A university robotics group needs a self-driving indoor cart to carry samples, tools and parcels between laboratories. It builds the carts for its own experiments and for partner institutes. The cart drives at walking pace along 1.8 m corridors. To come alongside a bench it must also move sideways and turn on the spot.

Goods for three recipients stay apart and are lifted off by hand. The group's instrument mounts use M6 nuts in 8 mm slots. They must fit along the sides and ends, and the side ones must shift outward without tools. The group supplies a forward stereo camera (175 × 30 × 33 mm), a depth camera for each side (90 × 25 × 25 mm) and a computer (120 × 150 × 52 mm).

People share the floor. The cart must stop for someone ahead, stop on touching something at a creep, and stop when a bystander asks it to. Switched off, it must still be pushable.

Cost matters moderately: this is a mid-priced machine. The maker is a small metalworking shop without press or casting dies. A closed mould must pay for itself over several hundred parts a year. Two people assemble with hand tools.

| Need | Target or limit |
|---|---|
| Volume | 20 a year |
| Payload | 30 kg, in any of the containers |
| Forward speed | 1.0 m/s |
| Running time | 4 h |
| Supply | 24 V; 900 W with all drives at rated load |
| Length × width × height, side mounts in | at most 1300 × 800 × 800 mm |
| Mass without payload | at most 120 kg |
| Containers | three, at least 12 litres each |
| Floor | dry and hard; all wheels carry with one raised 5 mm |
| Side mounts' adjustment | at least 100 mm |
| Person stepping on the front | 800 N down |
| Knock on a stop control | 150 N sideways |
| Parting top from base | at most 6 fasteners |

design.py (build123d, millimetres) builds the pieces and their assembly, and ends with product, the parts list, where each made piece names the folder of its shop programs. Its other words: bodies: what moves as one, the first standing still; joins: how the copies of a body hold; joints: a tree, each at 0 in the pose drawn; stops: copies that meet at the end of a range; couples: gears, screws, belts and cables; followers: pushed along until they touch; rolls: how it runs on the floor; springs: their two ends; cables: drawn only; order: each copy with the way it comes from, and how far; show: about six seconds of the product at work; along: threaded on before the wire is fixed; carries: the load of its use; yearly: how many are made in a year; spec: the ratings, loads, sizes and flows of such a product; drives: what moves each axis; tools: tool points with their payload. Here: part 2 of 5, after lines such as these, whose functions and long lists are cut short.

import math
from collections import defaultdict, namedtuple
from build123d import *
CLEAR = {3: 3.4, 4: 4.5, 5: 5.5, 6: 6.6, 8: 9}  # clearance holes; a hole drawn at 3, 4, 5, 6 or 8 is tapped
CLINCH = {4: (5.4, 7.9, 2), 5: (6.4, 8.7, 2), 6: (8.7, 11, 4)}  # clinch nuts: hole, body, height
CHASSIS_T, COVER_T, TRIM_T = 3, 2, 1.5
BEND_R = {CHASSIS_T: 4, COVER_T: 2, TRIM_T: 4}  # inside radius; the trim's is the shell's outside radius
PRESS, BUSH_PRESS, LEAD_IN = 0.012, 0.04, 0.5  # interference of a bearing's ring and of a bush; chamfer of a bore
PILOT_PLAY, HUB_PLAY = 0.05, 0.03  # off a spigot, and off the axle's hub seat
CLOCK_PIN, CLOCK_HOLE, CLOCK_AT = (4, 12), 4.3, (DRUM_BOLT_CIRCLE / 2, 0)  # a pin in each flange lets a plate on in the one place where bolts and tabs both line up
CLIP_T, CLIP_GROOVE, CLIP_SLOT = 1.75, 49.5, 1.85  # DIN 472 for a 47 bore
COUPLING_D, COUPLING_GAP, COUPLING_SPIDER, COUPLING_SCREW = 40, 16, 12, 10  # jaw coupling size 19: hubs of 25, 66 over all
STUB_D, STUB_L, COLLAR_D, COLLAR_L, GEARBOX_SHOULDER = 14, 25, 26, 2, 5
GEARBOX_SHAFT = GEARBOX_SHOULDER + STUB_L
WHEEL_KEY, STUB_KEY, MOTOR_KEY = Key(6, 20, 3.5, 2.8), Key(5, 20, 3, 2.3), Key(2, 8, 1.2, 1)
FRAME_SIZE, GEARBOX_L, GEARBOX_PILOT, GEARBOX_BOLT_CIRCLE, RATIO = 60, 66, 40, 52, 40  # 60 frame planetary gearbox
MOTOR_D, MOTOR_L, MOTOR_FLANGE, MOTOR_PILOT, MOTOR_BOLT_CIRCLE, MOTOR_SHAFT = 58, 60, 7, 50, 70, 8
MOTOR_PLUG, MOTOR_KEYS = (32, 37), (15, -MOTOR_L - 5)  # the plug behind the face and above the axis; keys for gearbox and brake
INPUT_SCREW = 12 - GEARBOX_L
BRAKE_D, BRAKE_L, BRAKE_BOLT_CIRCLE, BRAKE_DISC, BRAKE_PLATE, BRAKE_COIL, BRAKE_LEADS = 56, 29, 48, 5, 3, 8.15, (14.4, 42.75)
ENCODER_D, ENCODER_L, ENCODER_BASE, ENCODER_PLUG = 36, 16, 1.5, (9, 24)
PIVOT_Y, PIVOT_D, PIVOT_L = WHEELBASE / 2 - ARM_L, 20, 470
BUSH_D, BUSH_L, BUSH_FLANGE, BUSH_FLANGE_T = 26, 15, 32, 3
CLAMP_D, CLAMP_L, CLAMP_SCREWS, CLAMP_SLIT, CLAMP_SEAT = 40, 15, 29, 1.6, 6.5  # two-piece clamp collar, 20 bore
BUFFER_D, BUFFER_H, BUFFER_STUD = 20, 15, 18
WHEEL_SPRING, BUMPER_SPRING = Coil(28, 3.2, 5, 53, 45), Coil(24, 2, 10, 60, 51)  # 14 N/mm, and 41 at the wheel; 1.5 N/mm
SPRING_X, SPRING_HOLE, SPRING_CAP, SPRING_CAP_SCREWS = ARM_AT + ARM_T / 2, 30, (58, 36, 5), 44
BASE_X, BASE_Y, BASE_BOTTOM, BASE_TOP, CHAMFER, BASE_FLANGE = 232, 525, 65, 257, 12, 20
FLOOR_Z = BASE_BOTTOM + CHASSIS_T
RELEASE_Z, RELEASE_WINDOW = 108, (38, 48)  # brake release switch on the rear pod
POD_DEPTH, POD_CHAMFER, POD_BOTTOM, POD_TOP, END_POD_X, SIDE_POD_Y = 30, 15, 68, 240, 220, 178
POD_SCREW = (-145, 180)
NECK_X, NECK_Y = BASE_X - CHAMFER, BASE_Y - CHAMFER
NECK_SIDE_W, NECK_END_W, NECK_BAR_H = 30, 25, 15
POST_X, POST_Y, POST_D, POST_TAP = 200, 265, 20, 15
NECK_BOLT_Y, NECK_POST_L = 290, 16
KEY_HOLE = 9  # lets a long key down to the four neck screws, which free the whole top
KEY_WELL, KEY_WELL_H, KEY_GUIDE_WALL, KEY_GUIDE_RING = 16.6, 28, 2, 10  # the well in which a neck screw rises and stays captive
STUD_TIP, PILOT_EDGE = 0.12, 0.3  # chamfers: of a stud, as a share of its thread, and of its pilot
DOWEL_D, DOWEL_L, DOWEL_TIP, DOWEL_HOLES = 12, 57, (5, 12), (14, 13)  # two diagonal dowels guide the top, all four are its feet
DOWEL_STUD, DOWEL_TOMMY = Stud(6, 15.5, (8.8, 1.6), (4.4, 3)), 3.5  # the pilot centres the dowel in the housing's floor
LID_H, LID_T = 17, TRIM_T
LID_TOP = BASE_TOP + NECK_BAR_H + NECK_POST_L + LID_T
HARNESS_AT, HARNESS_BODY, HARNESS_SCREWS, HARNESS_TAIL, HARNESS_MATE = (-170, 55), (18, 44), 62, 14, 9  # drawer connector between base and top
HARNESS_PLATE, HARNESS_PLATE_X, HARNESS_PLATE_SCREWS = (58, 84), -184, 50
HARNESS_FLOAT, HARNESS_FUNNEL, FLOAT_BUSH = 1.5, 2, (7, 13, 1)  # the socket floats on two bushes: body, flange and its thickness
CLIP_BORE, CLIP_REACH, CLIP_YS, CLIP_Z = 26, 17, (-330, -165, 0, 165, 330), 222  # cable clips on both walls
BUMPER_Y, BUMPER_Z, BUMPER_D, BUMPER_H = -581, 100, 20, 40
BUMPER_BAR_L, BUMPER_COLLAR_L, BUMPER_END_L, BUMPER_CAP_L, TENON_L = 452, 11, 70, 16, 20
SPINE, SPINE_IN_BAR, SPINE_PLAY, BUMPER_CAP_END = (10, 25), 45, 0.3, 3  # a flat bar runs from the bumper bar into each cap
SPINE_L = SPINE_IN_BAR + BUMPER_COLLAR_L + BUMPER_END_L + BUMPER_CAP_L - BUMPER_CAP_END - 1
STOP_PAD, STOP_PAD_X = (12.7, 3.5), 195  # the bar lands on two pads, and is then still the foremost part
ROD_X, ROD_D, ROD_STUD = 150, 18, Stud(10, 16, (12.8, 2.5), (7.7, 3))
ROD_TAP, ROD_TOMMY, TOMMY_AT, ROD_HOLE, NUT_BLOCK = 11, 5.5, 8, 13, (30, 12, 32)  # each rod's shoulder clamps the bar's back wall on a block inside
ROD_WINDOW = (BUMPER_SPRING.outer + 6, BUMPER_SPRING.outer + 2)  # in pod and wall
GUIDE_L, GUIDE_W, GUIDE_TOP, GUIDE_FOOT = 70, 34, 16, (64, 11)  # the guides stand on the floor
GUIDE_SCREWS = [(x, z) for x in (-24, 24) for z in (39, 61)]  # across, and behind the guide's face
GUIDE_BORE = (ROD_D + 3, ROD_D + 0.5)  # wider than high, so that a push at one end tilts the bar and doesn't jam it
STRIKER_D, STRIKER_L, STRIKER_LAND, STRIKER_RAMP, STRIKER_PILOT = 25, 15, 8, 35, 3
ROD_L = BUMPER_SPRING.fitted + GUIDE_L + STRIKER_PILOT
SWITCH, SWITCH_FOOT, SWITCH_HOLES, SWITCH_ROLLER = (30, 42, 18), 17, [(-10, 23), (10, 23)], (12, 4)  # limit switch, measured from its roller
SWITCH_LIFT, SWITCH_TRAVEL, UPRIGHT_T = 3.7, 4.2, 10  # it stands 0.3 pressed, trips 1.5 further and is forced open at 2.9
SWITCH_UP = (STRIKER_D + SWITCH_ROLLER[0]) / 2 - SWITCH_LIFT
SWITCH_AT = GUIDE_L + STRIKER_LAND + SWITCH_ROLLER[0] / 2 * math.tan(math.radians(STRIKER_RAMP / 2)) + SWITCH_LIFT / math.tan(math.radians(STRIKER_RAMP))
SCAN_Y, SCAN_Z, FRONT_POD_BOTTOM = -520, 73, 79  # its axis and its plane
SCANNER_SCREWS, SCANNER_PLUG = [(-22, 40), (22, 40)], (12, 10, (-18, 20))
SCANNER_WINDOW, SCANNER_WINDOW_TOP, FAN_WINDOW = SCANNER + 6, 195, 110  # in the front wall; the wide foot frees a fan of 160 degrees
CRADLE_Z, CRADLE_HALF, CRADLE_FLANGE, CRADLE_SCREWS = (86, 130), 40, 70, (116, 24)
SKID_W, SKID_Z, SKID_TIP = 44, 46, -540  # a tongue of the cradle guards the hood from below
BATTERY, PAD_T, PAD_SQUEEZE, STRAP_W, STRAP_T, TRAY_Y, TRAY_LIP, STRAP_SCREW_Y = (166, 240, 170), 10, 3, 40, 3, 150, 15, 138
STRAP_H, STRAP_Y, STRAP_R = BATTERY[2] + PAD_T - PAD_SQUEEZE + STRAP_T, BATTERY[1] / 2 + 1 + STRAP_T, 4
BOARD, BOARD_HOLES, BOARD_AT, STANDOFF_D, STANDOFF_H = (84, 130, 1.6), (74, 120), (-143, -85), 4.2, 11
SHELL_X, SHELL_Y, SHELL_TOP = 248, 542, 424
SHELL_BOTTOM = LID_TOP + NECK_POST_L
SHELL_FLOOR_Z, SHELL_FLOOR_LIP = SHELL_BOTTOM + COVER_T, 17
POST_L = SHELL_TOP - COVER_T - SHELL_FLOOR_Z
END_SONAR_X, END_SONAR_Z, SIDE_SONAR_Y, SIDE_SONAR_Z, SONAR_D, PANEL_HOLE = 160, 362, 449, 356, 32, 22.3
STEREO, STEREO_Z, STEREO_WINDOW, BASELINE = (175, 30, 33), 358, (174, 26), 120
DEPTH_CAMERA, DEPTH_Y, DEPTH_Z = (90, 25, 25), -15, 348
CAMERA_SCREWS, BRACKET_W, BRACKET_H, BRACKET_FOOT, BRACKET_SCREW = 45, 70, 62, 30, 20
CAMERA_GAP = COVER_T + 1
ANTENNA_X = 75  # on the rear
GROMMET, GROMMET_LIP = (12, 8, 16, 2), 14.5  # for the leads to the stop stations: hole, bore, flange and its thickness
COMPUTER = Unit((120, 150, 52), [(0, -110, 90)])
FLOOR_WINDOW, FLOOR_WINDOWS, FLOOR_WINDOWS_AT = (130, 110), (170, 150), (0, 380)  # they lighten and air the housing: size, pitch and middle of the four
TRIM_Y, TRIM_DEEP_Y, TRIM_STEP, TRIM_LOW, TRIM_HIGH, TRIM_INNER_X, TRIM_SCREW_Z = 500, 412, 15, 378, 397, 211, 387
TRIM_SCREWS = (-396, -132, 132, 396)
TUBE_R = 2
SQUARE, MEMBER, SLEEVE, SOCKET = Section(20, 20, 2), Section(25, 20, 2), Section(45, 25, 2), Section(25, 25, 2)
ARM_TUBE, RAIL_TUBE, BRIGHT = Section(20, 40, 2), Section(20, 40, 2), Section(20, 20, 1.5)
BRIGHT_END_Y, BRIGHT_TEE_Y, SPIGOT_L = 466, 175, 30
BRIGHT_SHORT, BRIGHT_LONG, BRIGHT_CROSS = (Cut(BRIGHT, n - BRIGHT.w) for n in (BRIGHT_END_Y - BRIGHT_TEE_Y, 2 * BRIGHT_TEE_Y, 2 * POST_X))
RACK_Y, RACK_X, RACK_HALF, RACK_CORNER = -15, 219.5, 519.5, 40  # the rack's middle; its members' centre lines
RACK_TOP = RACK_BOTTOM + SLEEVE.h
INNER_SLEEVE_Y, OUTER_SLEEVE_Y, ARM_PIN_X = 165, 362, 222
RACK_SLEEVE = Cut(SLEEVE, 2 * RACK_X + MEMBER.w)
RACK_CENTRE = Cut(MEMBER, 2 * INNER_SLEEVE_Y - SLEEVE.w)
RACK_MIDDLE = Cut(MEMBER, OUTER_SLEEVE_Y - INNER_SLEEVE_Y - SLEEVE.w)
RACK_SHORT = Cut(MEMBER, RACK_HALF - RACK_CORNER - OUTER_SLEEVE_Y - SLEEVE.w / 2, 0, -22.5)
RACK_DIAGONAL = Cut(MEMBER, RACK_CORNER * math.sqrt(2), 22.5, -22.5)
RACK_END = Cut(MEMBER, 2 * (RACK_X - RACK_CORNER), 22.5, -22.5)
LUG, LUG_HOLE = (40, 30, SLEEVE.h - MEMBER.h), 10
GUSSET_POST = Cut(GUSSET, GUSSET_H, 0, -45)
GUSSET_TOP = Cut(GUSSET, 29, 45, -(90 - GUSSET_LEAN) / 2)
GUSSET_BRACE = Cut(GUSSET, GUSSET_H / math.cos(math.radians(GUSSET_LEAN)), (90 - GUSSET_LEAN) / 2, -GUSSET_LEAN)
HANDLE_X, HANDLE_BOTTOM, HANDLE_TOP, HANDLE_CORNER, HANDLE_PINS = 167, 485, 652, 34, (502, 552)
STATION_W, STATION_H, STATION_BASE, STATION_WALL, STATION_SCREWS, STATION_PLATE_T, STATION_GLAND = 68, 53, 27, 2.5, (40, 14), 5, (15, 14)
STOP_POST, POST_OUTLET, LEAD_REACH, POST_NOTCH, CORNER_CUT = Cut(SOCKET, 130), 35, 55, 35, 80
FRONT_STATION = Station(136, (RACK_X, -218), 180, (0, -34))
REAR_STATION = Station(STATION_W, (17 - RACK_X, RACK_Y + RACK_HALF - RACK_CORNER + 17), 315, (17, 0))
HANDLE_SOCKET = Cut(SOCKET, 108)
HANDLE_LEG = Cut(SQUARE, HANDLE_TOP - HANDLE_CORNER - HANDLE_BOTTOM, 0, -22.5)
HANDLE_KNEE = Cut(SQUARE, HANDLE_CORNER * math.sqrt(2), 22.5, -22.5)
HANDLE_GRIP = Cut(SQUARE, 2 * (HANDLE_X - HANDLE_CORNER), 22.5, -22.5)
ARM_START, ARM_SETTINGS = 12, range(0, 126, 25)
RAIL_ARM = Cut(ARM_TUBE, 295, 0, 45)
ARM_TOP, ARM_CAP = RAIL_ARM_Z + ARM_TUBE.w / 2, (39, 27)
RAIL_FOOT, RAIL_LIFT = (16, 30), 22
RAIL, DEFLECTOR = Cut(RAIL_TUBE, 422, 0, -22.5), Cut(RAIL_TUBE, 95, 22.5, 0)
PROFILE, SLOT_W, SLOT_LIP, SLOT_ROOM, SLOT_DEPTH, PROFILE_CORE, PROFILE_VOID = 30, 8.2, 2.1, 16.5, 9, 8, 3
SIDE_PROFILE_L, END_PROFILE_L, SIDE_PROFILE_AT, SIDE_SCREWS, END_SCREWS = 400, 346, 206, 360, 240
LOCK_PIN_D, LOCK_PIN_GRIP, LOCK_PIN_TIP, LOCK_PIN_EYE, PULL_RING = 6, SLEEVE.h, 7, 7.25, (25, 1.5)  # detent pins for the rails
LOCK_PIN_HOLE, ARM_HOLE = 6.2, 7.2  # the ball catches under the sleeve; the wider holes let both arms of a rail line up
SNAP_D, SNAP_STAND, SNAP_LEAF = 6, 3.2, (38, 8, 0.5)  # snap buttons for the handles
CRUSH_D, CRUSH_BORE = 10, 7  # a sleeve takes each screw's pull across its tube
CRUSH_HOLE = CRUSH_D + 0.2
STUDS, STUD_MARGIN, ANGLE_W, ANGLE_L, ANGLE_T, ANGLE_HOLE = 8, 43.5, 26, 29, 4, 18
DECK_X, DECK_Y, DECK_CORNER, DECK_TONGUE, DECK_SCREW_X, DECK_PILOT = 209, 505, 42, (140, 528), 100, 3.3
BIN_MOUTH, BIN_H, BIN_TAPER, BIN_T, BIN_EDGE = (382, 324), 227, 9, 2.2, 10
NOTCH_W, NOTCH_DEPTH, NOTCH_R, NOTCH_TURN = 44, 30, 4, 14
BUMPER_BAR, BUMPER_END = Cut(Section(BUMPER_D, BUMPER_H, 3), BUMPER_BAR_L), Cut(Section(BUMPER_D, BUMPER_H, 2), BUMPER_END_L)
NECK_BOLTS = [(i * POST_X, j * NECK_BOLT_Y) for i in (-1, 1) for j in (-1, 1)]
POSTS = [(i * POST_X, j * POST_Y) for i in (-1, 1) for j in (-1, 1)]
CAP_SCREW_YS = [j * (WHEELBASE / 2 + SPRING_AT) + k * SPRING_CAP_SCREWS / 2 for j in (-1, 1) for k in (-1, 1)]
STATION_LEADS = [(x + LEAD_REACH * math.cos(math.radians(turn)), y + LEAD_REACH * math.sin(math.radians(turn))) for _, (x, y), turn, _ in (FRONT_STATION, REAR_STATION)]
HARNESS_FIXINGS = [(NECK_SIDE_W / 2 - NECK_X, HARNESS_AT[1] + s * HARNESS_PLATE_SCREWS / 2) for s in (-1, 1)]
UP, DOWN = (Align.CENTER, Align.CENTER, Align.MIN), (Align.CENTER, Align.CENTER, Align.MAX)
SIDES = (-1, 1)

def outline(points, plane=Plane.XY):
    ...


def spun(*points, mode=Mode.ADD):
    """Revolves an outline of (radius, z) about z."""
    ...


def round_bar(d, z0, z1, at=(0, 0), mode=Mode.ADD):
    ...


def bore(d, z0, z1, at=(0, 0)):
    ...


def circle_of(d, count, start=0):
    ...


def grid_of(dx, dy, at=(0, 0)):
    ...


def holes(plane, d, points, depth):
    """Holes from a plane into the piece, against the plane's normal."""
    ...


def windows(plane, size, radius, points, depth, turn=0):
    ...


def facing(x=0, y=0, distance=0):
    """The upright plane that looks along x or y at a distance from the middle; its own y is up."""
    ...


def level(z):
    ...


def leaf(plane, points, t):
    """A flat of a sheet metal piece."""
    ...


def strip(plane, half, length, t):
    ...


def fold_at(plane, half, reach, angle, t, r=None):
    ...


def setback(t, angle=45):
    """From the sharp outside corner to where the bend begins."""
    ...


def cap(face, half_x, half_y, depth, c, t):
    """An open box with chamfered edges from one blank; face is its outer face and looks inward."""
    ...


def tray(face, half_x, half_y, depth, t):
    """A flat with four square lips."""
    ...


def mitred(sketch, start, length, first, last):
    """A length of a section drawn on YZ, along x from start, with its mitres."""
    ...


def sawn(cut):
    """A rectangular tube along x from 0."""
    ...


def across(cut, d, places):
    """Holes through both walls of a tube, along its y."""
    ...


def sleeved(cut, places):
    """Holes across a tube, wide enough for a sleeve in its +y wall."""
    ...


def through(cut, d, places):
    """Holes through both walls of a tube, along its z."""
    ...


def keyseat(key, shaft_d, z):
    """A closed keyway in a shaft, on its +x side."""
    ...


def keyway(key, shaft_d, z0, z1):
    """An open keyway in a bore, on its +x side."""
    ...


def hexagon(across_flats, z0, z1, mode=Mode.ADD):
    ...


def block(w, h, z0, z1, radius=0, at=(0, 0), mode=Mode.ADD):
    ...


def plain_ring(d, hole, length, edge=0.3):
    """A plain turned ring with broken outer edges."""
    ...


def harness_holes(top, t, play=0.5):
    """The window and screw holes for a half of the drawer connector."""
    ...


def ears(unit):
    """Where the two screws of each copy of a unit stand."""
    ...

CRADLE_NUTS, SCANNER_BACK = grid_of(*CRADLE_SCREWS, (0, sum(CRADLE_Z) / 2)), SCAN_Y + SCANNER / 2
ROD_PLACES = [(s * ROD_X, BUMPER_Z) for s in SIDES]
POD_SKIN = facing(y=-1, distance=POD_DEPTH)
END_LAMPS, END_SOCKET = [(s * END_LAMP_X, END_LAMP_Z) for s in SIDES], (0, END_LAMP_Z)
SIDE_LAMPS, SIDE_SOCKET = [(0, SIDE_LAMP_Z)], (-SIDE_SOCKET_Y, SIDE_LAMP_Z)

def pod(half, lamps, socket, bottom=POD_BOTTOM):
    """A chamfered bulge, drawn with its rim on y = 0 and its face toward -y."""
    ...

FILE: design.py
def make_front_pod():
    """Behind the bumper it ends above the scanner's plane, with a square lip on each side of the scanner"""
    t, edge = COVER_T, setback(COVER_T, 90)
    rim, inner, outer, reach = FRONT_POD_BOTTOM + edge, SCANNER_WINDOW / 2, END_POD_X - POD_CHAMFER - setback(COVER_T) - t, POD_DEPTH - edge
    half, wing = (outer - inner) / 2, END_POD_X - outer
    with BuildPart() as bulge:
        pod(END_POD_X, END_LAMPS, END_SOCKET, bottom=0)
        split(bisect_by=level(rim))
        for side in SIDES:
            lip = fold_at(Plane((side * (inner + half), -POD_DEPTH, rim), (1, 0, 0), (0, 1, 0)), half, 0, 90, t)
            leaf(lip, [(side * x, y) for x, y in ((-half, 0), (half, 0), (half + wing, wing - t), (half + wing, reach), (-half, reach))], t)
        windows(POD_SKIN, ROD_WINDOW, ROD_WINDOW[1], ROD_PLACES, t)
    return bulge.part


def make_rear_pod():
    with BuildPart() as bulge:
        pod(END_POD_X, END_LAMPS, END_SOCKET)
        holes(POD_SKIN, PANEL_HOLE, [(0, RELEASE_Z)], COVER_T)
    return bulge.part


def make_side_pod():
    with BuildPart() as bulge:
        pod(SIDE_POD_Y, SIDE_LAMPS, SIDE_SOCKET)
        holes(POD_SKIN, CLINCH[5][0], [POD_SCREW], COVER_T)
    return bulge.part


def make_scanner_cradle():
    """A hat round the scanner, flanged to the front wall, with a tongue that reaches under the hood"""
    t, edge, (low, high) = CHASSIS_T, setback(CHASSIS_T, 90), CRADLE_Z
    middle, half, depth = (low + high) / 2, (high - low) / 2, BASE_Y + SCANNER_BACK
    back = Plane((0, SCANNER_BACK + t, middle), (1, 0, 0), (0, -1, 0))
    with BuildPart() as cradle:
        leaf(back, [(x * (CRADLE_HALF - edge), y * half) for x, y in ((-1, -1), (1, -1), (1, 1), (-1, 1))], t)
        for turn in (90, 270):
            cheek = fold_at(Plane(back.location * Rot(0, 0, turn)), half, CRADLE_HALF - edge, 90, t)
            strip(cheek, half, depth - 2 * edge, t)
            strip(fold_at(cheek, half, depth - 2 * edge, -90, t), half, CRADLE_FLANGE - CRADLE_HALF - BEND_R[t], t)
        down, drop = Plane(back.location * Rot(0, 0, 180)), middle - SKID_Z - edge
        strip(down, SKID_W / 2, drop, t)
        strip(fold_at(down, SKID_W / 2, drop, 90, t), SKID_W / 2, SCANNER_BACK + t - edge - SKID_TIP, t)
        holes(facing(y=1, distance=2 * t - BASE_Y), CLEAR[4], CRADLE_NUTS, t)
        holes(facing(y=1, distance=SCANNER_BACK + t), CLEAR[3], [(x, SCAN_Z + z) for x, z in SCANNER_SCREWS], t)
    return cradle.part


def make_neck_side_bar():
    """The holes of both bars are drilled after welding, through one jig plate."""
    top, middle = level(NECK_BAR_H / 2), NECK_X - NECK_SIDE_W / 2
    with BuildPart() as bar:
        Box(2 * (NECK_Y - NECK_END_W), NECK_SIDE_W, NECK_BAR_H)
        holes(top, 8, [(s * NECK_BOLT_Y, middle - POST_X) for s in SIDES], NECK_BAR_H)
        holes(top, 4, [(-y, 0) for _, y in HARNESS_FIXINGS], NECK_BAR_H)
        holes(top, KEY_HOLE, [(y, middle - SPRING_X) for y in CAP_SCREW_YS], NECK_BAR_H)
        for s, d in zip(SIDES, DOWEL_HOLES):
            holes(top, d, [(s * POST_Y, middle - POST_X)], NECK_BAR_H)
    return bar.part


def make_neck_end_bar():
    with BuildPart() as bar:
        Box(2 * NECK_X, NECK_END_W, NECK_BAR_H)
        holes(facing(y=-1, distance=NECK_END_W / 2), 8, [(0, 0)], NECK_END_W)
    return bar.part


def make_neck_post():
    with BuildPart() as post:
        plain_ring(POST_D, CLEAR[8], NECK_POST_L)
    return post.part


def make_base_lid():
    with BuildPart() as lid:
        tray(Plane((0, 0, LID_TOP), (1, 0, 0), (0, 0, -1)), NECK_X, NECK_Y, LID_H, LID_T)
        holes(level(LID_TOP), CLEAR[8], NECK_BOLTS, LID_T)
        holes(level(LID_TOP), max(DOWEL_HOLES) + 1, POSTS, LID_T)
        windows(level(LID_TOP), [size + 2 * (HARNESS_FUNNEL + HARNESS_FLOAT + 1.5) for size in HARNESS_BODY], 3, [HARNESS_AT], LID_T)
    return lid.part


def make_harness_plate():
    """Carries the base's half of the connector, so that the lid lifts off free"""
    with BuildPart() as plate:
        block(*HARNESS_PLATE, 0, CHASSIS_T, 3, (HARNESS_PLATE_X, HARNESS_AT[1]))
        harness_holes(level(CHASSIS_T), CHASSIS_T, HARNESS_FLOAT + 0.5)
        holes(level(CHASSIS_T), CLEAR[4], HARNESS_FIXINGS, CHASSIS_T)
    return plate.part


def make_battery_tray():
    half = BATTERY[0] / 2 + 1 - BEND_R[COVER_T] + COVER_T
    with BuildPart() as pan:
        leaf(Plane.XY, [(-half, -TRAY_Y), (half, -TRAY_Y), (half, TRAY_Y), (-half, TRAY_Y)], COVER_T)
        for side in SIDES:
            strip(fold_at(Plane.XY.rotated((0, 0, 90 * side)), TRAY_Y, half, 90, COVER_T), TRAY_Y, TRAY_LIP - setback(COVER_T, 90), COVER_T)
        holes(level(COVER_T), CLEAR[6], [(0, s * STRAP_SCREW_Y) for s in SIDES], COVER_T)
    return pan.part


def make_battery_strap():
    """A hat that stands on z = 0."""
    t, half = STRAP_T, STRAP_W / 2
    outside, r = STRAP_Y, STRAP_R
    with BuildPart() as strap:
        top = Plane((0, 0, STRAP_H), (1, 0, 0), (0, 0, -1))
        leaf(top, [(x * half, y * (outside - r - t)) for x, y in ((-1, -1), (1, -1), (1, 1), (-1, 1))], t)
        for turn in (0, 180):
            leg = fold_at(Plane(top.location * Rot(0, 0, turn)), half, outside - r - t, 90, t, r)
            strip(leg, half, STRAP_H - 2 * (r + t), t)
            strip(fold_at(leg, half, STRAP_H - 2 * (r + t), -90, t, r), half, TRAY_Y - outside - r, t)
        holes(level(t), CLEAR[6], [(0, s * STRAP_SCREW_Y) for s in SIDES], t)
    return strap.part


def make_battery_pad():
    """Self-adhesive foam, drawn free; the strap squeezes it by 30%."""
    with BuildPart() as pad:
        block(STRAP_W, BATTERY[1] - 20, 0, PAD_T)
    return pad.part


def make_controller_board():
    with BuildPart() as board:
        block(*BOARD[:2], 0, BOARD[2])
        holes(level(BOARD[2]), 3.2, grid_of(*BOARD_HOLES), BOARD[2])
    return board.part


# ---------------------------------------------------------------- bumper
def make_bumper_bar():
    with BuildPart() as bar:
        sawn(BUMPER_BAR)
        holes(facing(y=1, distance=BUMPER_D / 2), ROD_HOLE, [(s * ROD_X - BUMPER_BAR_L / 2, 0) for s in SIDES], BUMPER_BAR.section.wall)
    return bar.part


def make_bumper_end():
    with BuildPart() as end:
        sawn(BUMPER_END)
    return end.part


def tenon(cut, z0, z1):
    block(*(size - 2 * cut.section.wall - 0.3 for size in cut.section[:2]), z0, z1, 1)


def spine_hole(z0, z1):
    block(*(size + SPINE_PLAY for size in SPINE), z0, z1, mode=Mode.SUBTRACT)


def make_bumper_collar():
    with BuildPart() as collar:
        block(BUMPER_D + 1, BUMPER_H + 1, 0, BUMPER_COLLAR_L, TUBE_R)
        tenon(BUMPER_BAR, -SPINE_IN_BAR, 0)
        tenon(BUMPER_END, BUMPER_COLLAR_L, BUMPER_COLLAR_L + TENON_L)
        spine_hole(-SPINE_IN_BAR, BUMPER_COLLAR_L + TENON_L)
    return collar.part


def make_bumper_cap():
    with BuildPart() as plug:
        block(BUMPER_D + 1, BUMPER_H + 1, 0, BUMPER_CAP_L, TUBE_R)
        fillet(plug.faces().sort_by(Axis.Z)[-1].edges(), 1.5)
        tenon(BUMPER_END, -TENON_L, 0)
        spine_hole(-TENON_L, BUMPER_CAP_L - BUMPER_CAP_END)
    return plug.part


def make_bumper_spine():
    """Takes a knock on the bumper's end into the bar"""
    with BuildPart() as spine:
        Box(SPINE_L, *SPINE, align=(Align.MIN, Align.CENTER, Align.CENTER))
    return spine.part


def stud(size):
    """The outline of a stud below z = 0, with its relief and its pilot."""
    (pilot, land), (neck, relief), r = size.pilot, size.neck, size.thread / 2
    tip = STUD_TIP * size.thread
    return [(0, -size.length), (r - tip, -size.length), (r, tip - size.length), (r, -land - relief), (neck / 2, -land - relief), (neck / 2, -land),
            (pilot / 2 - PILOT_EDGE, -land), (pilot / 2, PILOT_EDGE - land), (pilot / 2, 0)]


def make_bumper_rod():
    """M10 stud at -z for the bar, a cross hole to tighten it by, M5 hole at the far end for the striker"""
    with BuildPart() as rod:
        spun(*stud(ROD_STUD), (ROD_D / 2, 0), (ROD_D / 2, ROD_L - 0.5), (ROD_D / 2 - 0.5, ROD_L), (0, ROD_L))
        bore(5, ROD_L - ROD_TAP, ROD_L)
        bore(4.2, ROD_L - ROD_TAP - 3, ROD_L)
        holes(facing(y=1, distance=ROD_D / 2), ROD_TOMMY, [(0, TOMMY_AT)], ROD_D)
    return rod.part


def make_bumper_nut_block():
    """Lies inside the bar, which keeps it from turning"""
    with BuildPart() as nut:
        Box(*NUT_BLOCK)
        holes(facing(y=1, distance=NUT_BLOCK[1] / 2), ROD_STUD.thread, [(0, 0)], NUT_BLOCK[1])
    return nut.part


GUIDE_SOLE = FLOOR_Z - BUMPER_Z
GUIDE_PAD = Plane((0, GUIDE_SOLE + GUIDE_FOOT[1], 0), (-1, 0, 0), (0, 1, 0))  # the top of the guide's foot


def make_bumper_guide():
    """Pillow block for the rod, along z, with an upright that holds the switch over the striker"""
    face, low, top = SWITCH_AT - SWITCH[2] / 2, STRIKER_D / 2 + 2, SWITCH_UP + SWITCH_HOLES[0][1] + 8
    back = face - UPRIGHT_T
    with BuildPart() as guide:
        block(*GUIDE_FOOT, 0, GUIDE_L, at=(0, GUIDE_SOLE + GUIDE_FOOT[1] / 2))
        block(GUIDE_W, GUIDE_TOP - GUIDE_SOLE, 0, GUIDE_L, 4, (0, (GUIDE_TOP + GUIDE_SOLE) / 2))
        extrude(outline([(low, back - 20), (low + 12, back), (top, back), (top, face), (low, face)], Plane.YZ), SWITCH[0] / 2, both=True)
        windows(level(GUIDE_L), GUIDE_BORE, ROD_D, [(0, 0)], GUIDE_L)
        holes(GUIDE_PAD, CLEAR[6], GUIDE_SCREWS, GUIDE_FOOT[1])
        holes(level(face), 4.3, [(x, SWITCH_UP + y) for x, y in SWITCH_HOLES], UPRIGHT_T)
    return guide.part


def make_bumper_striker():
    """Ends the bumper's way out; as the bumper goes in, its ramp forces the switch open"""
    end = STRIKER_D / 2 - (STRIKER_L - STRIKER_LAND) * math.tan(math.radians(STRIKER_RAMP))
    with BuildPart() as cam:
        spun((0, 0), (STRIKER_D / 2 - 0.3, 0), (STRIKER_D / 2, 0.3), (STRIKER_D / 2, STRIKER_LAND), (end, STRIKER_L), (0, STRIKER_L))
        bore(ROD_D + 0.1, 0, STRIKER_PILOT)
        bore(CLEAR[5], 0, STRIKER_L)
    return cam.part


def make_bumper_spring():
    with BuildPart() as spring:
        round_bar(BUMPER_SPRING.outer, 0, BUMPER_SPRING.fitted)
        bore(BUMPER_SPRING.outer - 2 * BUMPER_SPRING.wire, 0, BUMPER_SPRING.fitted)
    return spring.part


# ---------------------------------------------------------------- upper housing (z as in the robot)
def at(origin, z=(0, 0, 1), x=None):
    """The place whose z, and x if given, point so."""
    return Plane(origin=origin, x_dir=x, z_dir=z).location


def on(plane, x, y, out=0):
    return plane.location * Pos(x, y, out)


CAMERAS = [on(facing(y=-1, distance=SHELL_Y - CAMERA_GAP - STEREO[2]), 0, STEREO_Z),
           *[on(facing(x=s, distance=SHELL_X - CAMERA_GAP - DEPTH_CAMERA[2]), s * DEPTH_Y, DEPTH_Z) for s in SIDES]]  # their backs
BRACKETS = [at((*tuple(c.position)[:2], SHELL_FLOOR_Z), x=Plane(c).x_dir) for c in CAMERAS]
BRACKET_SCREWS = [tuple((b * Pos(s * CAMERA_SCREWS / 2, BRACKET_SCREW, 0)).position)[:2] for b in BRACKETS for s in SIDES]


def make_housing_shell():
    with BuildPart() as shell:
        cap(Plane((0, 0, SHELL_TOP), (1, 0, 0), (0, 0, -1)), SHELL_X, SHELL_Y, SHELL_TOP - SHELL_BOTTOM, CHAMFER, COVER_T)
        holes(level(SHELL_TOP), CLEAR[6], POSTS, COVER_T)
        holes(level(SHELL_TOP), KEY_HOLE, NECK_BOLTS, COVER_T)
        for side in SIDES:
            flank, end = facing(x=side, distance=SHELL_X), facing(y=side, distance=SHELL_Y)
            holes(flank, PANEL_HOLE, [(s * SIDE_SONAR_Y, SIDE_SONAR_Z) for s in SIDES], COVER_T)
            holes(flank, CLINCH[4][0], [(y, TRIM_SCREW_Z) for y in TRIM_SCREWS], COVER_T)
            windows(flank, DEPTH_CAMERA[:2], DEPTH_CAMERA[1], [(side * DEPTH_Y, DEPTH_Z)], COVER_T)
            holes(end, PANEL_HOLE, [(s * END_SONAR_X, END_SONAR_Z) for s in SIDES], COVER_T)
        windows(facing(y=-1, distance=SHELL_Y), STEREO_WINDOW, STEREO_WINDOW[1], [(0, STEREO_Z)], COVER_T)
        holes(facing(y=1, distance=SHELL_Y), PANEL_HOLE, [(ANTENNA_X, END_SONAR_Z)], COVER_T)
        holes(level(SHELL_TOP), GROMMET[0], STATION_LEADS, COVER_T)
    return shell.part


def make_housing_floor():
    """Its lips stand inside the shell"""
    t, edge, corner = COVER_T, setback(COVER_T, 90), CHAMFER + 8
    x, y = SHELL_X - CAMERA_GAP - edge, SHELL_Y - CAMERA_GAP - edge
    relief = [(0, -corner), (-t, -corner), (-t, 3 - corner), (edge, 3 - corner), (edge, 3 - CHAMFER)]
    quarter = [(x + u, y + v) for u, v in relief] + [(x + v, y + u) for u, v in relief[::-1]]
    half = quarter + [(-u, v) for u, v in quarter[::-1]]
    with BuildPart() as floor:
        leaf(level(SHELL_BOTTOM), half + [(-u, -v) for u, v in half], t)
        for turn, width, reach in ((0, x, y), (180, x, y), (90, y, x), (270, y, x)):
            strip(fold_at(level(SHELL_BOTTOM).rotated((0, 0, turn)), width - corner, reach, 90, t), width - corner, SHELL_FLOOR_LIP - edge, t)
        top = level(SHELL_FLOOR_Z)
        holes(top, CLEAR[8], NECK_BOLTS + POSTS, t)
        holes(top, CLINCH[4][0], BRACKET_SCREWS + ears(COMPUTER), t)
        harness_holes(top, t)
        windows(top, FLOOR_WINDOW, 15, grid_of(*FLOOR_WINDOWS, FLOOR_WINDOWS_AT), t)
    return floor.part


def make_housing_post():
    with BuildPart() as post:
        Cylinder(POST_D / 2, POST_L, align=UP)
        chamfer(post.edges().filter_by(GeomType.CIRCLE), 0.5)
        for d, depth in ((6, POST_TAP), (5, POST_TAP + 3)):
            bore(d, 0, depth)
            bore(d, POST_L - depth, POST_L)
    return post.part


def make_housing_dowel():
    """Screws into a post from below; it points along +z and is in its hole before the connector's halves meet"""
    tip, cone = DOWEL_TIP
    with BuildPart() as dowel:
        spun(*stud(DOWEL_STUD), (DOWEL_D / 2, 0), (DOWEL_D / 2, DOWEL_L - cone), (tip / 2, DOWEL_L), (0, DOWEL_L))
        holes(facing(y=1, distance=DOWEL_D / 2), DOWEL_TOMMY, [(0, TOMMY_AT)], DOWEL_D)
    return dowel.part


def make_key_guide():
    """Slides over a post, at +x; it leads the key to a neck screw, and keeps the screw and its washer upright"""
    wall, well, way, top = KEY_GUIDE_WALL, KEY_WELL / 2, KEY_HOLE / 2, POST_L - 0.5
    reach, ring = NECK_BOLT_Y - POST_Y, POST_D + 0.4
    with BuildPart() as guide:
        spun((0, 0), (well + wall, 0), (well + wall, KEY_WELL_H + 1), (way + wall, KEY_WELL_H + 5), (way + wall, top - 6), (way + 2 * wall, top - 3), (way + 2 * wall, top), (0, top))
        for z in (0, top - KEY_GUIDE_RING):
            block(reach, 2 * wall, z, z + KEY_GUIDE_RING, at=(reach / 2, 0))
            round_bar(ring + 2 * wall, z, z + KEY_GUIDE_RING, (reach, 0))
        spun((0, 0), (well, 0), (well, KEY_WELL_H), (way, KEY_WELL_H + 4), (way, top - 4), (way + wall, top), (0, top), mode=Mode.SUBTRACT)
        bore(ring, 0, top, (reach, 0))
    return guide.part


def make_camera_bracket():
    """The camera's back lies on y = 0; one row of holes for each kind of camera"""
    t, edge = COVER_T, setback(COVER_T, 90)
    with BuildPart() as bracket:
        foot = Plane((0, BRACKET_FOOT, 0), (-1, 0, 0), (0, 0, 1))
        strip(foot, BRACKET_W / 2, BRACKET_FOOT - edge, t)
        strip(fold_at(foot, BRACKET_W / 2, BRACKET_FOOT - edge, 90, t), BRACKET_W / 2, BRACKET_H - edge, t)
        holes(level(t), CLEAR[4], [(s * CAMERA_SCREWS / 2, BRACKET_SCREW) for s in SIDES], t)
        holes(facing(y=-1), CLEAR[3], [(s * CAMERA_SCREWS / 2, z - SHELL_FLOOR_Z) for s in SIDES for z in (STEREO_Z, DEPTH_Z)], t)
        holes(facing(y=-1), 16, [(0, (STEREO_Z + DEPTH_Z) / 2 - SHELL_FLOOR_Z)], t)
    return bracket.part


def make_trim_strip():
    """Bright guard over the shell's top edge, drawn at +x."""
    t, back = TRIM_T, setback(COVER_T)
    top, width = SHELL_TOP - CHAMFER - back, CHAMFER * math.sqrt(2) - 2 * back
    side = [(TRIM_DEEP_Y, TRIM_LOW), (TRIM_DEEP_Y + TRIM_STEP, TRIM_HIGH), (TRIM_Y, TRIM_HIGH), (TRIM_Y, top)]
    with BuildPart() as trim:
        flank = facing(x=1, distance=SHELL_X)
        with BuildSketch(flank) as apron:
            Polygon(*side, *[(-y, z) for y, z in side[::-1]], align=None)
            fillet([v for v in apron.vertices() if v.Y < top - 1], 4)
        extrude(amount=t)
        slope = fold_at(flank, TRIM_Y, top, -45, t)
        strip(slope, TRIM_Y, width, t)
        strip(fold_at(slope, TRIM_Y, width, -45, t), TRIM_Y, SHELL_X - CHAMFER - back - TRIM_INNER_X, t)
        holes(flank.offset(t), CLEAR[4], [(y, TRIM_SCREW_Z) for y in TRIM_SCREWS], t)
    return trim.part


# ---------------------------------------------------------------- bright frame, rack, rails and bins (tubes lie along x)
def make_frame_short_tube():
    start = BRIGHT_TEE_Y + BRIGHT.w / 2
    with BuildPart() as tube:
        sawn(BRIGHT_SHORT)
        through(BRIGHT_SHORT, CLEAR[6], [POST_Y - start])
        holes(level(BRIGHT.h / 2), CRUSH_HOLE, [(POST_Y - start, 0)], BRIGHT.wall)
        through(BRIGHT_SHORT, KEY_HOLE, [NECK_BOLT_Y - start])
    return tube.part


def plain_tube(cut):
    with BuildPart() as tube:
        sawn(cut)
    return tube.part


def make_frame_long_tube():
    return plain_tube(BRIGHT_LONG)


def make_frame_cross_tube():
    return plain_tube(BRIGHT_CROSS)


def make_rack_sleeve():
    """A cross member in which two rail arms slide."""
    with BuildPart() as tube:
        sawn(RACK_SLEEVE)
        through(RACK_SLEEVE, LOCK_PIN_HOLE, [RACK_SLEEVE.length / 2 + s * ARM_PIN_X for s in SIDES])
    return tube.part


def make_rack_centre_member():
    return plain_tube(RACK_CENTRE)

def make_rack_middle_member():
    return plain_tube(RACK_MIDDLE)


def make_rack_short_member():
    return plain_tube(RACK_SHORT)


def make_rack_corner_member():
    return plain_tube(RACK_DIAGONAL)


def make_rack_end_member():
    middle = RACK_END.length / 2
    with BuildPart() as tube:
        sawn(RACK_END)
        sleeved(RACK_END, [middle + s * END_SCREWS / 2 for s in SIDES])
        holes(level(MEMBER.h / 2), DECK_PILOT, [(middle + s * DECK_SCREW_X, 0) for s in SIDES], MEMBER.wall)
    return tube.part


def make_rack_lug():
    """The bolt is at the origin"""
    with BuildPart() as lug:
        block(*LUG[:2], 0, LUG[2], 3, (LUG[0] / 2 - LUG_HOLE, 0))
        bore(CLEAR[6], 0, LUG[2])
    return lug.part


def make_gusset_post():
    return plain_tube(GUSSET_POST)


def make_gusset_top():
    return plain_tube(GUSSET_TOP)


def make_gusset_brace():
    return plain_tube(GUSSET_BRACE)


def make_handle_socket():
    with BuildPart() as tube:
        sawn(HANDLE_SOCKET)
        through(HANDLE_SOCKET, CLEAR[6], [z - RACK_TOP for z in HANDLE_PINS])
    return tube.part


def make_handle_leg():
    with BuildPart() as tube:
        sawn(HANDLE_LEG)
        through(HANDLE_LEG, CLEAR[6], [HANDLE_PINS[0] - HANDLE_BOTTOM])
    return tube.part


def make_handle_knee():
    return plain_tube(HANDLE_KNEE)


def make_handle_grip():
    return plain_tube(HANDLE_GRIP)


def make_stop_post():
    """The station's lead runs down inside it, and leaves near the foot"""
    with BuildPart() as tube:
        sawn(STOP_POST)
        holes(level(SOCKET.h / 2), GROMMET[0], [(POST_OUTLET, 0)], SOCKET.wall)
    return tube.part


def station_screws(station):
    return grid_of(STATION_SCREWS[0], station.length - STATION_SCREWS[1])


def station_plate(station):
    """Welded on a post; it bears the whole box, whose gland reaches through it"""
    with BuildPart() as plate:
        block(STATION_W, station.length, 0, STATION_PLATE_T, 5)
        holes(level(STATION_PLATE_T), 4, station_screws(station), STATION_PLATE_T)
        bore(STATION_GLAND[0] + 2, 0, STATION_PLATE_T, station.offset)
    return plate.part


def make_station_plate():
    return station_plate(REAR_STATION)


def make_control_plate():
    return station_plate(FRONT_STATION)


def make_rail_arm():
    """Lies flat, its y upward; a hole for each setting."""
    with BuildPart() as tube:
        sawn(RAIL_ARM)
        across(RAIL_ARM, ARM_HOLE, [ARM_PIN_X - ARM_START - out for out in ARM_SETTINGS])
    return tube.part


def make_arm_cap():
    with BuildPart() as plate:
        block(*ARM_CAP, 0, COVER_T, TUBE_R)
    return plate.part


def make_rail_post():
    with BuildPart() as foot:
        Box(RAIL_LIFT, *RAIL_FOOT, align=(Align.MIN, Align.CENTER, Align.CENTER))
    return foot.part


def make_rail_tube():
    with BuildPart() as tube:
        sawn(RAIL)
        sleeved(RAIL, [SIDE_PROFILE_AT + s * SIDE_SCREWS / 2 for s in SIDES])
    return tube.part


def make_rail_deflector():
    return plain_tube(DEFLECTOR)


def crush_sleeve(section):
    with BuildPart() as sleeve:
        plain_ring(CRUSH_D, CRUSH_BORE, section.w - section.wall)
    return sleeve.part


def make_short_crush_sleeve():
    return crush_sleeve(RAIL_TUBE)


def make_frame_crush_sleeve():
    return crush_sleeve(BRIGHT)


def make_long_crush_sleeve():
    return crush_sleeve(MEMBER)


def profile_outline():
    """30 x 30 with four slots of 8, for M6 hammer nuts: the skin and the voids."""
    a, floor = PROFILE / 2, PROFILE / 2 - SLOT_DEPTH
    slant = SLOT_DEPTH - SLOT_LIP - 2.7
    half = [(a - 1, a), (SLOT_W / 2, a), (SLOT_W / 2, a - SLOT_LIP), (SLOT_ROOM / 2, a - SLOT_LIP), (SLOT_ROOM / 2, floor + slant), (SLOT_ROOM / 2 - slant, floor)]
    side = half + [(-u, v) for u, v in half[::-1]]
    square = lambda size, u, v: [(u + i * size / 2, v + j * size / 2) for i, j in ((-1, -1), (1, -1), (1, 1), (-1, 1))]
    skin = side + [(-v, u) for u, v in side] + [(-u, -v) for u, v in side] + [(v, -u) for u, v in side]
    return skin, [square(PROFILE_CORE, 0, 0), *[square(PROFILE_VOID, *p) for p in grid_of(PROFILE - 6.5, PROFILE - 6.5)]]


def slot_profile(length):
    skin, voids = profile_outline()
    with BuildPart() as profile:
        with BuildSketch(Plane.YZ, mode=Mode.PRIVATE) as section:
            Polygon(*skin, align=None)
            for void in voids:
                Polygon(*void, align=None, mode=Mode.SUBTRACT)
        mitred(section.sketch, -length / 2, length, -45, 45)
    return profile.part


def make_side_profile():
    return slot_profile(SIDE_PROFILE_L)


def make_end_profile():
    return slot_profile(END_PROFILE_L)


def make_deck():
    quarter = [(DECK_X, DECK_Y - DECK_CORNER / 2), (DECK_X - DECK_CORNER / 2, DECK_Y), (DECK_TONGUE[0], DECK_Y), DECK_TONGUE]
    half = quarter + [(-x, y) for x, y in quarter[::-1]]
    with BuildPart() as deck:
        with BuildSketch() as plan:
            Polygon(*half, *[(-x, -y) for x, y in half], align=None)
            fillet(plan.vertices(), 4)
        extrude(amount=COVER_T)
        holes(level(COVER_T), CLEAR[4], grid_of(2 * DECK_SCREW_X, 2 * RACK_HALF), COVER_T)
        windows(level(COVER_T), (NECK_BOLT_Y - POST_Y + 12, 12), 6, grid_of(2 * POST_X, NECK_BOLT_Y + POST_Y, (0, -RACK_Y)), COVER_T, 90)  # over the rack's and the neck's screws
        holes(level(COVER_T), GROMMET[0], [(x, y - RACK_Y) for x, y in STATION_LEADS], COVER_T)
        for (_, (x, y), turn, _), width in ((FRONT_STATION, POST_NOTCH), (REAR_STATION, CORNER_CUT)):  # round the stop posts; the rear one's corner is cut right off, so that the deck slides in under both plates
            windows(Plane(Pos(x, y - RACK_Y, COVER_T) * Rot(0, 0, turn)), (POST_NOTCH, width), 4, [(0, 0)], COVER_T)
    return deck.part


def bin_body(inset, top=BIN_H):
    """The tapered oval, less a wall."""
    slope = math.tan(math.radians(BIN_TAPER))
    with BuildPart() as body:
        for z in (inset, top):
            with BuildSketch(level(z)):
                Ellipse(*(size / 2 - inset - (BIN_H - z) * slope for size in BIN_MOUTH))
        loft(ruled=True)
        fillet(body.faces().sort_by(Axis.Z)[0].edges(), BIN_EDGE - inset)
    return body.part


def notch_outline():
    """A vee below y = 0, drawn on past the rim."""
    with BuildSketch() as notch:
        Polygon((-NOTCH_W, NOTCH_DEPTH), (0, -NOTCH_DEPTH), (NOTCH_W, NOTCH_DEPTH), align=None)
        fillet(notch.vertices(), NOTCH_R)
    return notch.sketch


def make_bin():
    with BuildPart() as pot:
        add(bin_body(0))
        add(bin_body(BIN_T, BIN_H + 1), mode=Mode.SUBTRACT)
        side = Plane(Rot(0, 0, NOTCH_TURN) * on(facing(x=-1), 0, BIN_H))
        extrude(side * notch_outline(), BIN_MOUTH[0], dir=side.z_dir, mode=Mode.SUBTRACT)
    return pot.part


# ---------------------------------------------------------------- standard parts
CAP_HEAD = {3: (5.5, 3, 2.5), 4: (7, 4, 3), 5: (8.5, 5, 4), 6: (10, 6, 5), 8: (13, 8, 6)}  # ISO 4762: head, height, key
BUTTON_HEAD = {4: (7.6, 2.2, 2.5), 5: (9.5, 2.75, 3), 8: (14, 4.4, 5)}  # ISO 7380
PAN_HEAD = {4.2: (8, 3.1)}  # ISO 7049
HEX_NUT = {4: (7, 3.2, 5), 6: (10, 5.2, 7), 12: (18, 10.8, 14.4)}  # ISO 10511: flats, thread, height


def shank(d, length):
    tip = min(0.12 * d, 0.6)
    spun((0, -length), (d / 2 - tip, -length), (d / 2, tip - length), (d / 2, 0), (0, 0))


def make_cap_screw(d, length):
    head, height, key = CAP_HEAD[d]
    with BuildPart() as screw:
        shank(d, length)
        spun((0, 0), (head / 2, 0), (head / 2, 0.9 * height), (head / 2 - 0.08 * height, height), (0, height))
        hexagon(key, 0.45 * height, height, Mode.SUBTRACT)
    return screw.part


def make_button_screw(d, length):
    head, height, key = BUTTON_HEAD[d]
    with BuildPart() as screw:
        shank(d, length)
        with BuildSketch(Plane.XZ):
            with BuildLine():
                ThreePointArc((head / 2, 0.15 * height), (0.39 * head, 0.66 * height), (0.68 * key, height))
                Polyline((0.68 * key, height), (0, height), (0, 0), (head / 2, 0), (head / 2, 0.15 * height))
            make_face()
        revolve(axis=Axis.Z)
        hexagon(key, 0.4 * height, height, Mode.SUBTRACT)
    return screw.part


def make_hex_screw(d, length):
    with BuildPart() as screw:
        shank(d, length)
        hexagon(HEX_NUT[d][0], 0, 4)
    return screw.part


def make_set_screw(d, length):
    with BuildPart() as screw:
        shank(d, length)
        hexagon(d / 2, -0.39 * length, 0, Mode.SUBTRACT)
    return screw.part


def make_tapping_screw(d, length):
    head, height = PAN_HEAD[d]
    with BuildPart() as screw:
        spun((0, -length), (0.1 * d, -length), (d / 2, 0.8 * d - length), (d / 2, 0), (head / 2, 0), (head / 2, 0.6 * height), (head / 3, height), (0, height))
        for size in ((d, 0.2 * d), (0.2 * d, d)):
            block(*size, 0.45 * height, height, mode=Mode.SUBTRACT)
    return screw.part


def make_lock_nut(d):
    flats, thread, height = HEX_NUT[d]
    with BuildPart() as nut:
        hexagon(flats, 0, thread)
        spun((0, thread), (0.47 * flats, thread), (0.4 * flats, height), (0, height))
        bore(d, 0, height)
    return nut.part


def make_dome_nut():
    with BuildPart() as nut:
        hexagon(10, 0, 4.8)
        round_bar(9.5, 4.8, 12)
        fillet(nut.edges().sort_by(Axis.Z)[-1], 4.5)
        bore(6, 0, 7.2)
    return nut.part


def make_washer(hole, d, t):
    with BuildPart() as washer:
        round_bar(d, 0, t)
        bore(hole, 0, t)
    return washer.part


def make_inner_ring(bearing):
    return make_washer(bearing[0], bearing[3], bearing[2])


def make_outer_ring(bearing):
    """With its balls and seals."""
    with BuildPart() as ring:
        plain_ring(bearing[1], bearing[3] + 0.2, bearing[2])
    return ring.part


def make_clinch_nut(d):
    hole, body, height = CLINCH[d]
    with BuildPart() as nut:
        spun((d / 2, -0.9), (hole / 2, -0.9), (hole / 2, 0), (body / 2, 0), (body / 2, height), (d / 2, height))
    return nut.part


def make_spring_pin():
    d, length = CLOCK_PIN
    with BuildPart() as pin:
        plain_ring(d, 0.6 * d, length, 0.5)
    return pin.part


def make_key(key):
    with BuildPart() as bar:
        block(key.length, key.width, 0, key.width, key.width)
    return bar.part


def make_circlip():
    with BuildPart() as clip:
        round_bar(CLIP_GROOVE, 0, CLIP_T)
        bore(CLIP_GROOVE - 7, 0, CLIP_T, (0, -0.9))
        block(7.3, CLIP_GROOVE / 2, 0, CLIP_T, at=(0, -CLIP_GROOVE / 2), mode=Mode.SUBTRACT)
    return clip.part


def make_pivot_bush():
    with BuildPart() as bush:
        round_bar(BUSH_D + BUSH_PRESS, BUSH_FLANGE_T - BUSH_L, 0)
        round_bar(BUSH_FLANGE, 0, BUSH_FLANGE_T)
        bore(PIVOT_D + 0.05, BUSH_FLANGE_T - BUSH_L, BUSH_FLANGE_T)
        chamfer(bush.edges().filter_by(GeomType.CIRCLE).group_by(Axis.Z)[0], 0.4)
    return bush.part


CLAMP_BOLTS = circle_of(CLAMP_SCREWS, 2)


def clamp_half():
    """Round a shaft along y, on the +z side of the slit."""
    with BuildSketch(Plane.XZ) as section:
        Circle(CLAMP_D / 2)
        Circle((PIVOT_D - HUB_PLAY) / 2, mode=Mode.SUBTRACT)
        split(bisect_by=Plane.XZ.offset(-CLAMP_SLIT / 2), keep=Keep.BOTTOM)
    extrude(section.sketch, CLAMP_L / 2, both=True)


def make_collar_base():
    with BuildPart() as half:
        clamp_half()
        holes(level(CLAMP_D / 2), 5, CLAMP_BOLTS, CLAMP_D / 2)
    return half.part


def make_collar_cap():
    with BuildPart() as half:
        clamp_half()
        holes(level(CLAMP_D / 2), CLEAR[5], CLAMP_BOLTS, CLAMP_D / 2)
        holes(level(CLAMP_D / 2), 8.8, CLAMP_BOLTS, CLAMP_D / 2 - CLAMP_SEAT)
    return half.part


def make_buffer_stud():
    with BuildPart() as stud:
        round_bar(6, 0, BUFFER_STUD)
        chamfer(stud.edges().group_by(Axis.Z)[-1], 0.6)
        round_bar(BUFFER_D - 2, -1.5, 0)
    return stud.part


def make_buffer_rubber():
    with BuildPart() as rubber:
        Cone(8.4, BUFFER_D / 2, BUFFER_H, align=DOWN)
        fillet(rubber.edges().group_by(Axis.Z)[0], 1.2)
        bore(BUFFER_D - 2, -1.5, 0)
    return rubber.part


def make_detent_pin():
    """The ball near its tip springs out below the sleeve."""
    r = LOCK_PIN_D / 2
    with BuildPart() as pin:
        spun((0, -LOCK_PIN_GRIP - LOCK_PIN_TIP), (r - 0.9, -LOCK_PIN_GRIP - LOCK_PIN_TIP), (r, 0.9 - LOCK_PIN_GRIP - LOCK_PIN_TIP), (r, 0), (5, 0), (5, 2), (0, 2))
        block(3.5, LOCK_PIN_D, 2, 10, 1)
        holes(facing(x=1, distance=r), 2.5, [(0, LOCK_PIN_EYE)], LOCK_PIN_D)
        with Locations((r - 0.7, 0, -LOCK_PIN_GRIP - 1.25)):
            Sphere(1.25)
    return pin.part


def make_pull_ring():
    """Lies flat; the pin's eye is at the origin."""
    d, wire = PULL_RING
    with BuildPart() as ring:
        with Locations((0, (d - wire) / 2, 0)):
            Torus((d - wire) / 2, wire / 2)
    return ring.part


def make_snap_button():
    """A vee of leaf spring along x in a handle leg, with its button along z."""
    length, width, t = SNAP_LEAF
    seat, flat = SQUARE.h / 2 - SQUARE.wall, SNAP_D / 2 + 2
    outer = [(flat, seat), (-flat, seat), (flat - length, 2.4)]
    inner = [(flat - length + t, 2.4 - t), (-flat, seat - t), (flat, seat - t)]
    with BuildPart() as clip:
        extrude(outline([*outer, *[(x, -z) for x, z in outer[::-1]], *[(x, -z) for x, z in inner[::-1]], *inner], Plane.XZ), width / 2, both=True)
        round_bar(SNAP_D, seat, SQUARE.h / 2 + SNAP_STAND)
        fillet(clip.faces().sort_by(Axis.Z)[-1].edges(), 0.4 * SNAP_D)
    return clip.part


def make_grommet():
    """The sheet's face is z = 0; the tapered lip is pushed through the hole."""
    hole, way, d, t = GROMMET
    with BuildPart() as grommet:
        round_bar(d, 0, t)
        fillet(grommet.edges().filter_by(GeomType.CIRCLE), 0.4 * t)
        spun((0, 0), (hole / 2, 0), (hole / 2, -COVER_T), (GROMMET_LIP / 2, -COVER_T), (hole / 2 - 0.5, -COVER_T - t), (0, -COVER_T - t))
        bore(way, -COVER_T - t, t)
    return grommet.part


def make_stop_pad():
    with BuildPart() as pad:
        round_bar(STOP_PAD[0], 0, STOP_PAD[1])
        fillet(pad.edges().sort_by(Axis.Z)[-1], 1)
    return pad.part


def make_cable_clip():
    """Stuck on z = 0; the cables run along x."""
    with BuildPart() as clip:
        with Locations(Location((0, 0, CLIP_REACH), (0, 90, 0))):
            Cylinder(CLIP_BORE / 2 + 1.5, 10)
            Cylinder(CLIP_BORE / 2, 10, mode=Mode.SUBTRACT)
        block(28, 28, 0, 2, 2)
        block(10, 10, 2, CLIP_REACH - CLIP_BORE / 2)
    return clip.part


def make_hammer_nut():
    """Its shoulders bear on z = 0; the slot runs along x."""
    with BuildPart() as nut:
        extrude(outline([(-8, 0), (-8, -2.4), (-6.2, -4.2), (6.2, -4.2), (8, -2.4), (8, 0)], Plane.YZ), 3.9, both=True)
        block(7.8, 7.8, 0, 1.6, 1)
        bore(6, -4.2, 1.6)
    return nut.part


def make_angle_bracket():
    """Cast corner bracket, its screw at the origin and its upright face at +x."""
    toe = ANGLE_HOLE - ANGLE_L
    with BuildPart() as bracket:
        extrude(outline([(toe, 0), (ANGLE_HOLE, 0), (ANGLE_HOLE, ANGLE_L), (ANGLE_HOLE - ANGLE_T - 2, ANGLE_L), (toe, ANGLE_T + 2)], Plane.XZ), ANGLE_W / 2, both=True)
        block(ANGLE_L, ANGLE_W - 6, ANGLE_T, ANGLE_L, at=(toe - ANGLE_T + ANGLE_L / 2, 0), mode=Mode.SUBTRACT)
        bore(CLEAR[6], 0, ANGLE_T)
        holes(facing(x=1, distance=ANGLE_HOLE), CLEAR[6], [(0, ANGLE_HOLE)], ANGLE_T)
    return bracket.part


def make_tube_plug():
    def layer(inset, z0, z1, mode=Mode.ADD):
        block(RAIL_TUBE.h - 2 * inset, RAIL_TUBE.w - 2 * inset, z0, z1, max(4 - inset, 0.5), mode=mode)

    with BuildPart() as plug:
        layer(0, 0, 5)
        fillet(plug.faces().sort_by(Axis.Z)[-1].edges(), 2)
        layer(RAIL_TUBE.wall + 1.2, -13, 0)
        for rib in range(1, 5):
            layer(RAIL_TUBE.wall - 0.03, -13 * rib / 4.6, 0.9 - 13 * rib / 4.6)
        layer(RAIL_TUBE.wall + 2.8, -13, 0, Mode.SUBTRACT)
    return plug.part


def make_connector(turns):
    """A nylon cube with a ribbed spigot for each tube."""
    inside = BRIGHT.w - 2 * BRIGHT.wall
    with BuildPart() as connector:
        Box(BRIGHT.w, BRIGHT.w, BRIGHT.h)
        for turn in turns:
            with Locations(Rot(0, 0, turn) * Pos((BRIGHT.w + SPIGOT_L) / 2, 0, 0)):
                Box(SPIGOT_L, inside - 1, inside - 1)
                with GridLocations(SPIGOT_L / 4, 0, 4, 1):
                    Box(2, inside + 0.04, inside + 0.04)
    return connector.part


# ---------------------------------------------------------------- bought drive units (z outward, from the face that is bolted on)
def make_coupling_hub():
    jaw = (COUPLING_GAP + COUPLING_SPIDER) / 2
    with BuildPart() as hub:
        round_bar(COUPLING_D, -STUB_L, 0)
        for k in range(3):
            revolve(outline([(12, 0), (COUPLING_D / 2, 0), (COUPLING_D / 2, jaw), (12, jaw)], Plane.XZ.rotated((0, 0, 120 * k + 12))), Axis.Z, 36)
        bore(STUB_D, -STUB_L, 0)
        keyway(STUB_KEY, STUB_D, -STUB_L, 0)
        holes(facing(x=-1, distance=COUPLING_D / 2), 5, [(0, COUPLING_SCREW - STUB_L)], COUPLING_D / 2)
    return hub.part


def make_coupling_spider():
    """A pip on each arm keeps it midway between the hubs."""
    near, far = (COUPLING_GAP - COUPLING_SPIDER) / 2, (COUPLING_GAP + COUPLING_SPIDER) / 2
    with BuildPart() as spider:
        round_bar(23.6, near, far)
        for k in range(6):
            revolve(outline([(11, near), (COUPLING_D / 2, near), (COUPLING_D / 2, far), (11, far)], Plane.XZ.rotated((0, 0, 60 * k - 12))), Axis.Z, 24)
        for pip in circle_of(32, 6):
            round_bar(3, 0, COUPLING_GAP, pip)
        bore(18, near, far)
    return spider.part


def make_gearbox():
    with BuildPart() as case:
        round_bar(GEARBOX_PILOT - 0.04, 0, 3)
        round_bar(FRAME_SIZE, 18 - GEARBOX_L, 0)
        block(FRAME_SIZE, FRAME_SIZE, -GEARBOX_L, 18 - GEARBOX_L, 5)
        spun((0, 3), (8.55, 3), (8.55, -19.9), (22.1, -19.9), (22.1, -30.1), (10.1, -30.1), (10.1, -44), (14.1, -44), (14.1, 3.5 - GEARBOX_L), (MOTOR_PILOT / 2, 3.5 - GEARBOX_L),
             (MOTOR_PILOT / 2, -GEARBOX_L), (0, -GEARBOX_L), mode=Mode.SUBTRACT)
        holes(Plane.XY, 5, circle_of(GEARBOX_BOLT_CIRCLE, 4, 45), 11)
        holes(level(11 - GEARBOX_L), 4, circle_of(MOTOR_BOLT_CIRCLE, 4, 45), 11)
        holes(facing(y=-1, distance=FRAME_SIZE / 2), 7, [(0, INPUT_SCREW)], FRAME_SIZE / 2)
    return case.part


def make_gearbox_output():
    with BuildPart() as shaft:
        spun((0, -30), (22, -30), (22, -20), (8.5, -20), (8.5, GEARBOX_SHAFT - STUB_L), (STUB_D / 2, GEARBOX_SHAFT - STUB_L), (STUB_D / 2, GEARBOX_SHAFT - 0.5), (STUB_D / 2 - 0.5, GEARBOX_SHAFT), (0, GEARBOX_SHAFT))
        keyseat(STUB_KEY, STUB_D, GEARBOX_SHAFT - STUB_L / 2)
    return shaft.part


def make_gearbox_input():
    with BuildPart() as hub:
        spun((0, -30.5), (10, -30.5), (10, -44.1), (14, -44.1), (14, 5 - GEARBOX_L), (MOTOR_SHAFT / 2, 5 - GEARBOX_L), (MOTOR_SHAFT / 2, -42), (0, -42))
        keyway(MOTOR_KEY, MOTOR_SHAFT, 5 - GEARBOX_L, -42)
        holes(facing(x=-1, distance=14), 4, [(0, INPUT_SCREW)], 14)
    return hub.part


def make_motor_stator():
    with BuildPart() as motor:
        round_bar(MOTOR_PILOT - 0.04, 0, 3)
        block(FRAME_SIZE, FRAME_SIZE, -MOTOR_FLANGE, 0, 5)
        round_bar(MOTOR_D, -MOTOR_L, -MOTOR_FLANGE)
        block(18, 12, -MOTOR_PLUG[0] - 10, 10 - MOTOR_PLUG[0], 2, (0, 6 - MOTOR_PLUG[1]))  # plug for the phases and Hall sensors
        bore(MOTOR_SHAFT + 0.1, -MOTOR_L, 3)
        bore(33, 8.9 - MOTOR_L, -MOTOR_FLANGE + 0.1)
        holes(Plane.XY, CLEAR[4], circle_of(MOTOR_BOLT_CIRCLE, 4, 45), MOTOR_FLANGE)
        holes(level(8 - MOTOR_L), 3, circle_of(BRAKE_BOLT_CIRCLE, 3, 90), 8)
    return motor.part


def make_motor_rotor():
    with BuildPart() as rotor:
        round_bar(MOTOR_SHAFT, 3 - MOTOR_L - BRAKE_L - ENCODER_L, 22)
        round_bar(32, 9 - MOTOR_L, -MOTOR_FLANGE)
        for z in MOTOR_KEYS:
            keyseat(MOTOR_KEY, MOTOR_SHAFT, z)
    return rotor.part


BRAKE_BOLTS = circle_of(BRAKE_BOLT_CIRCLE, 3, 90)
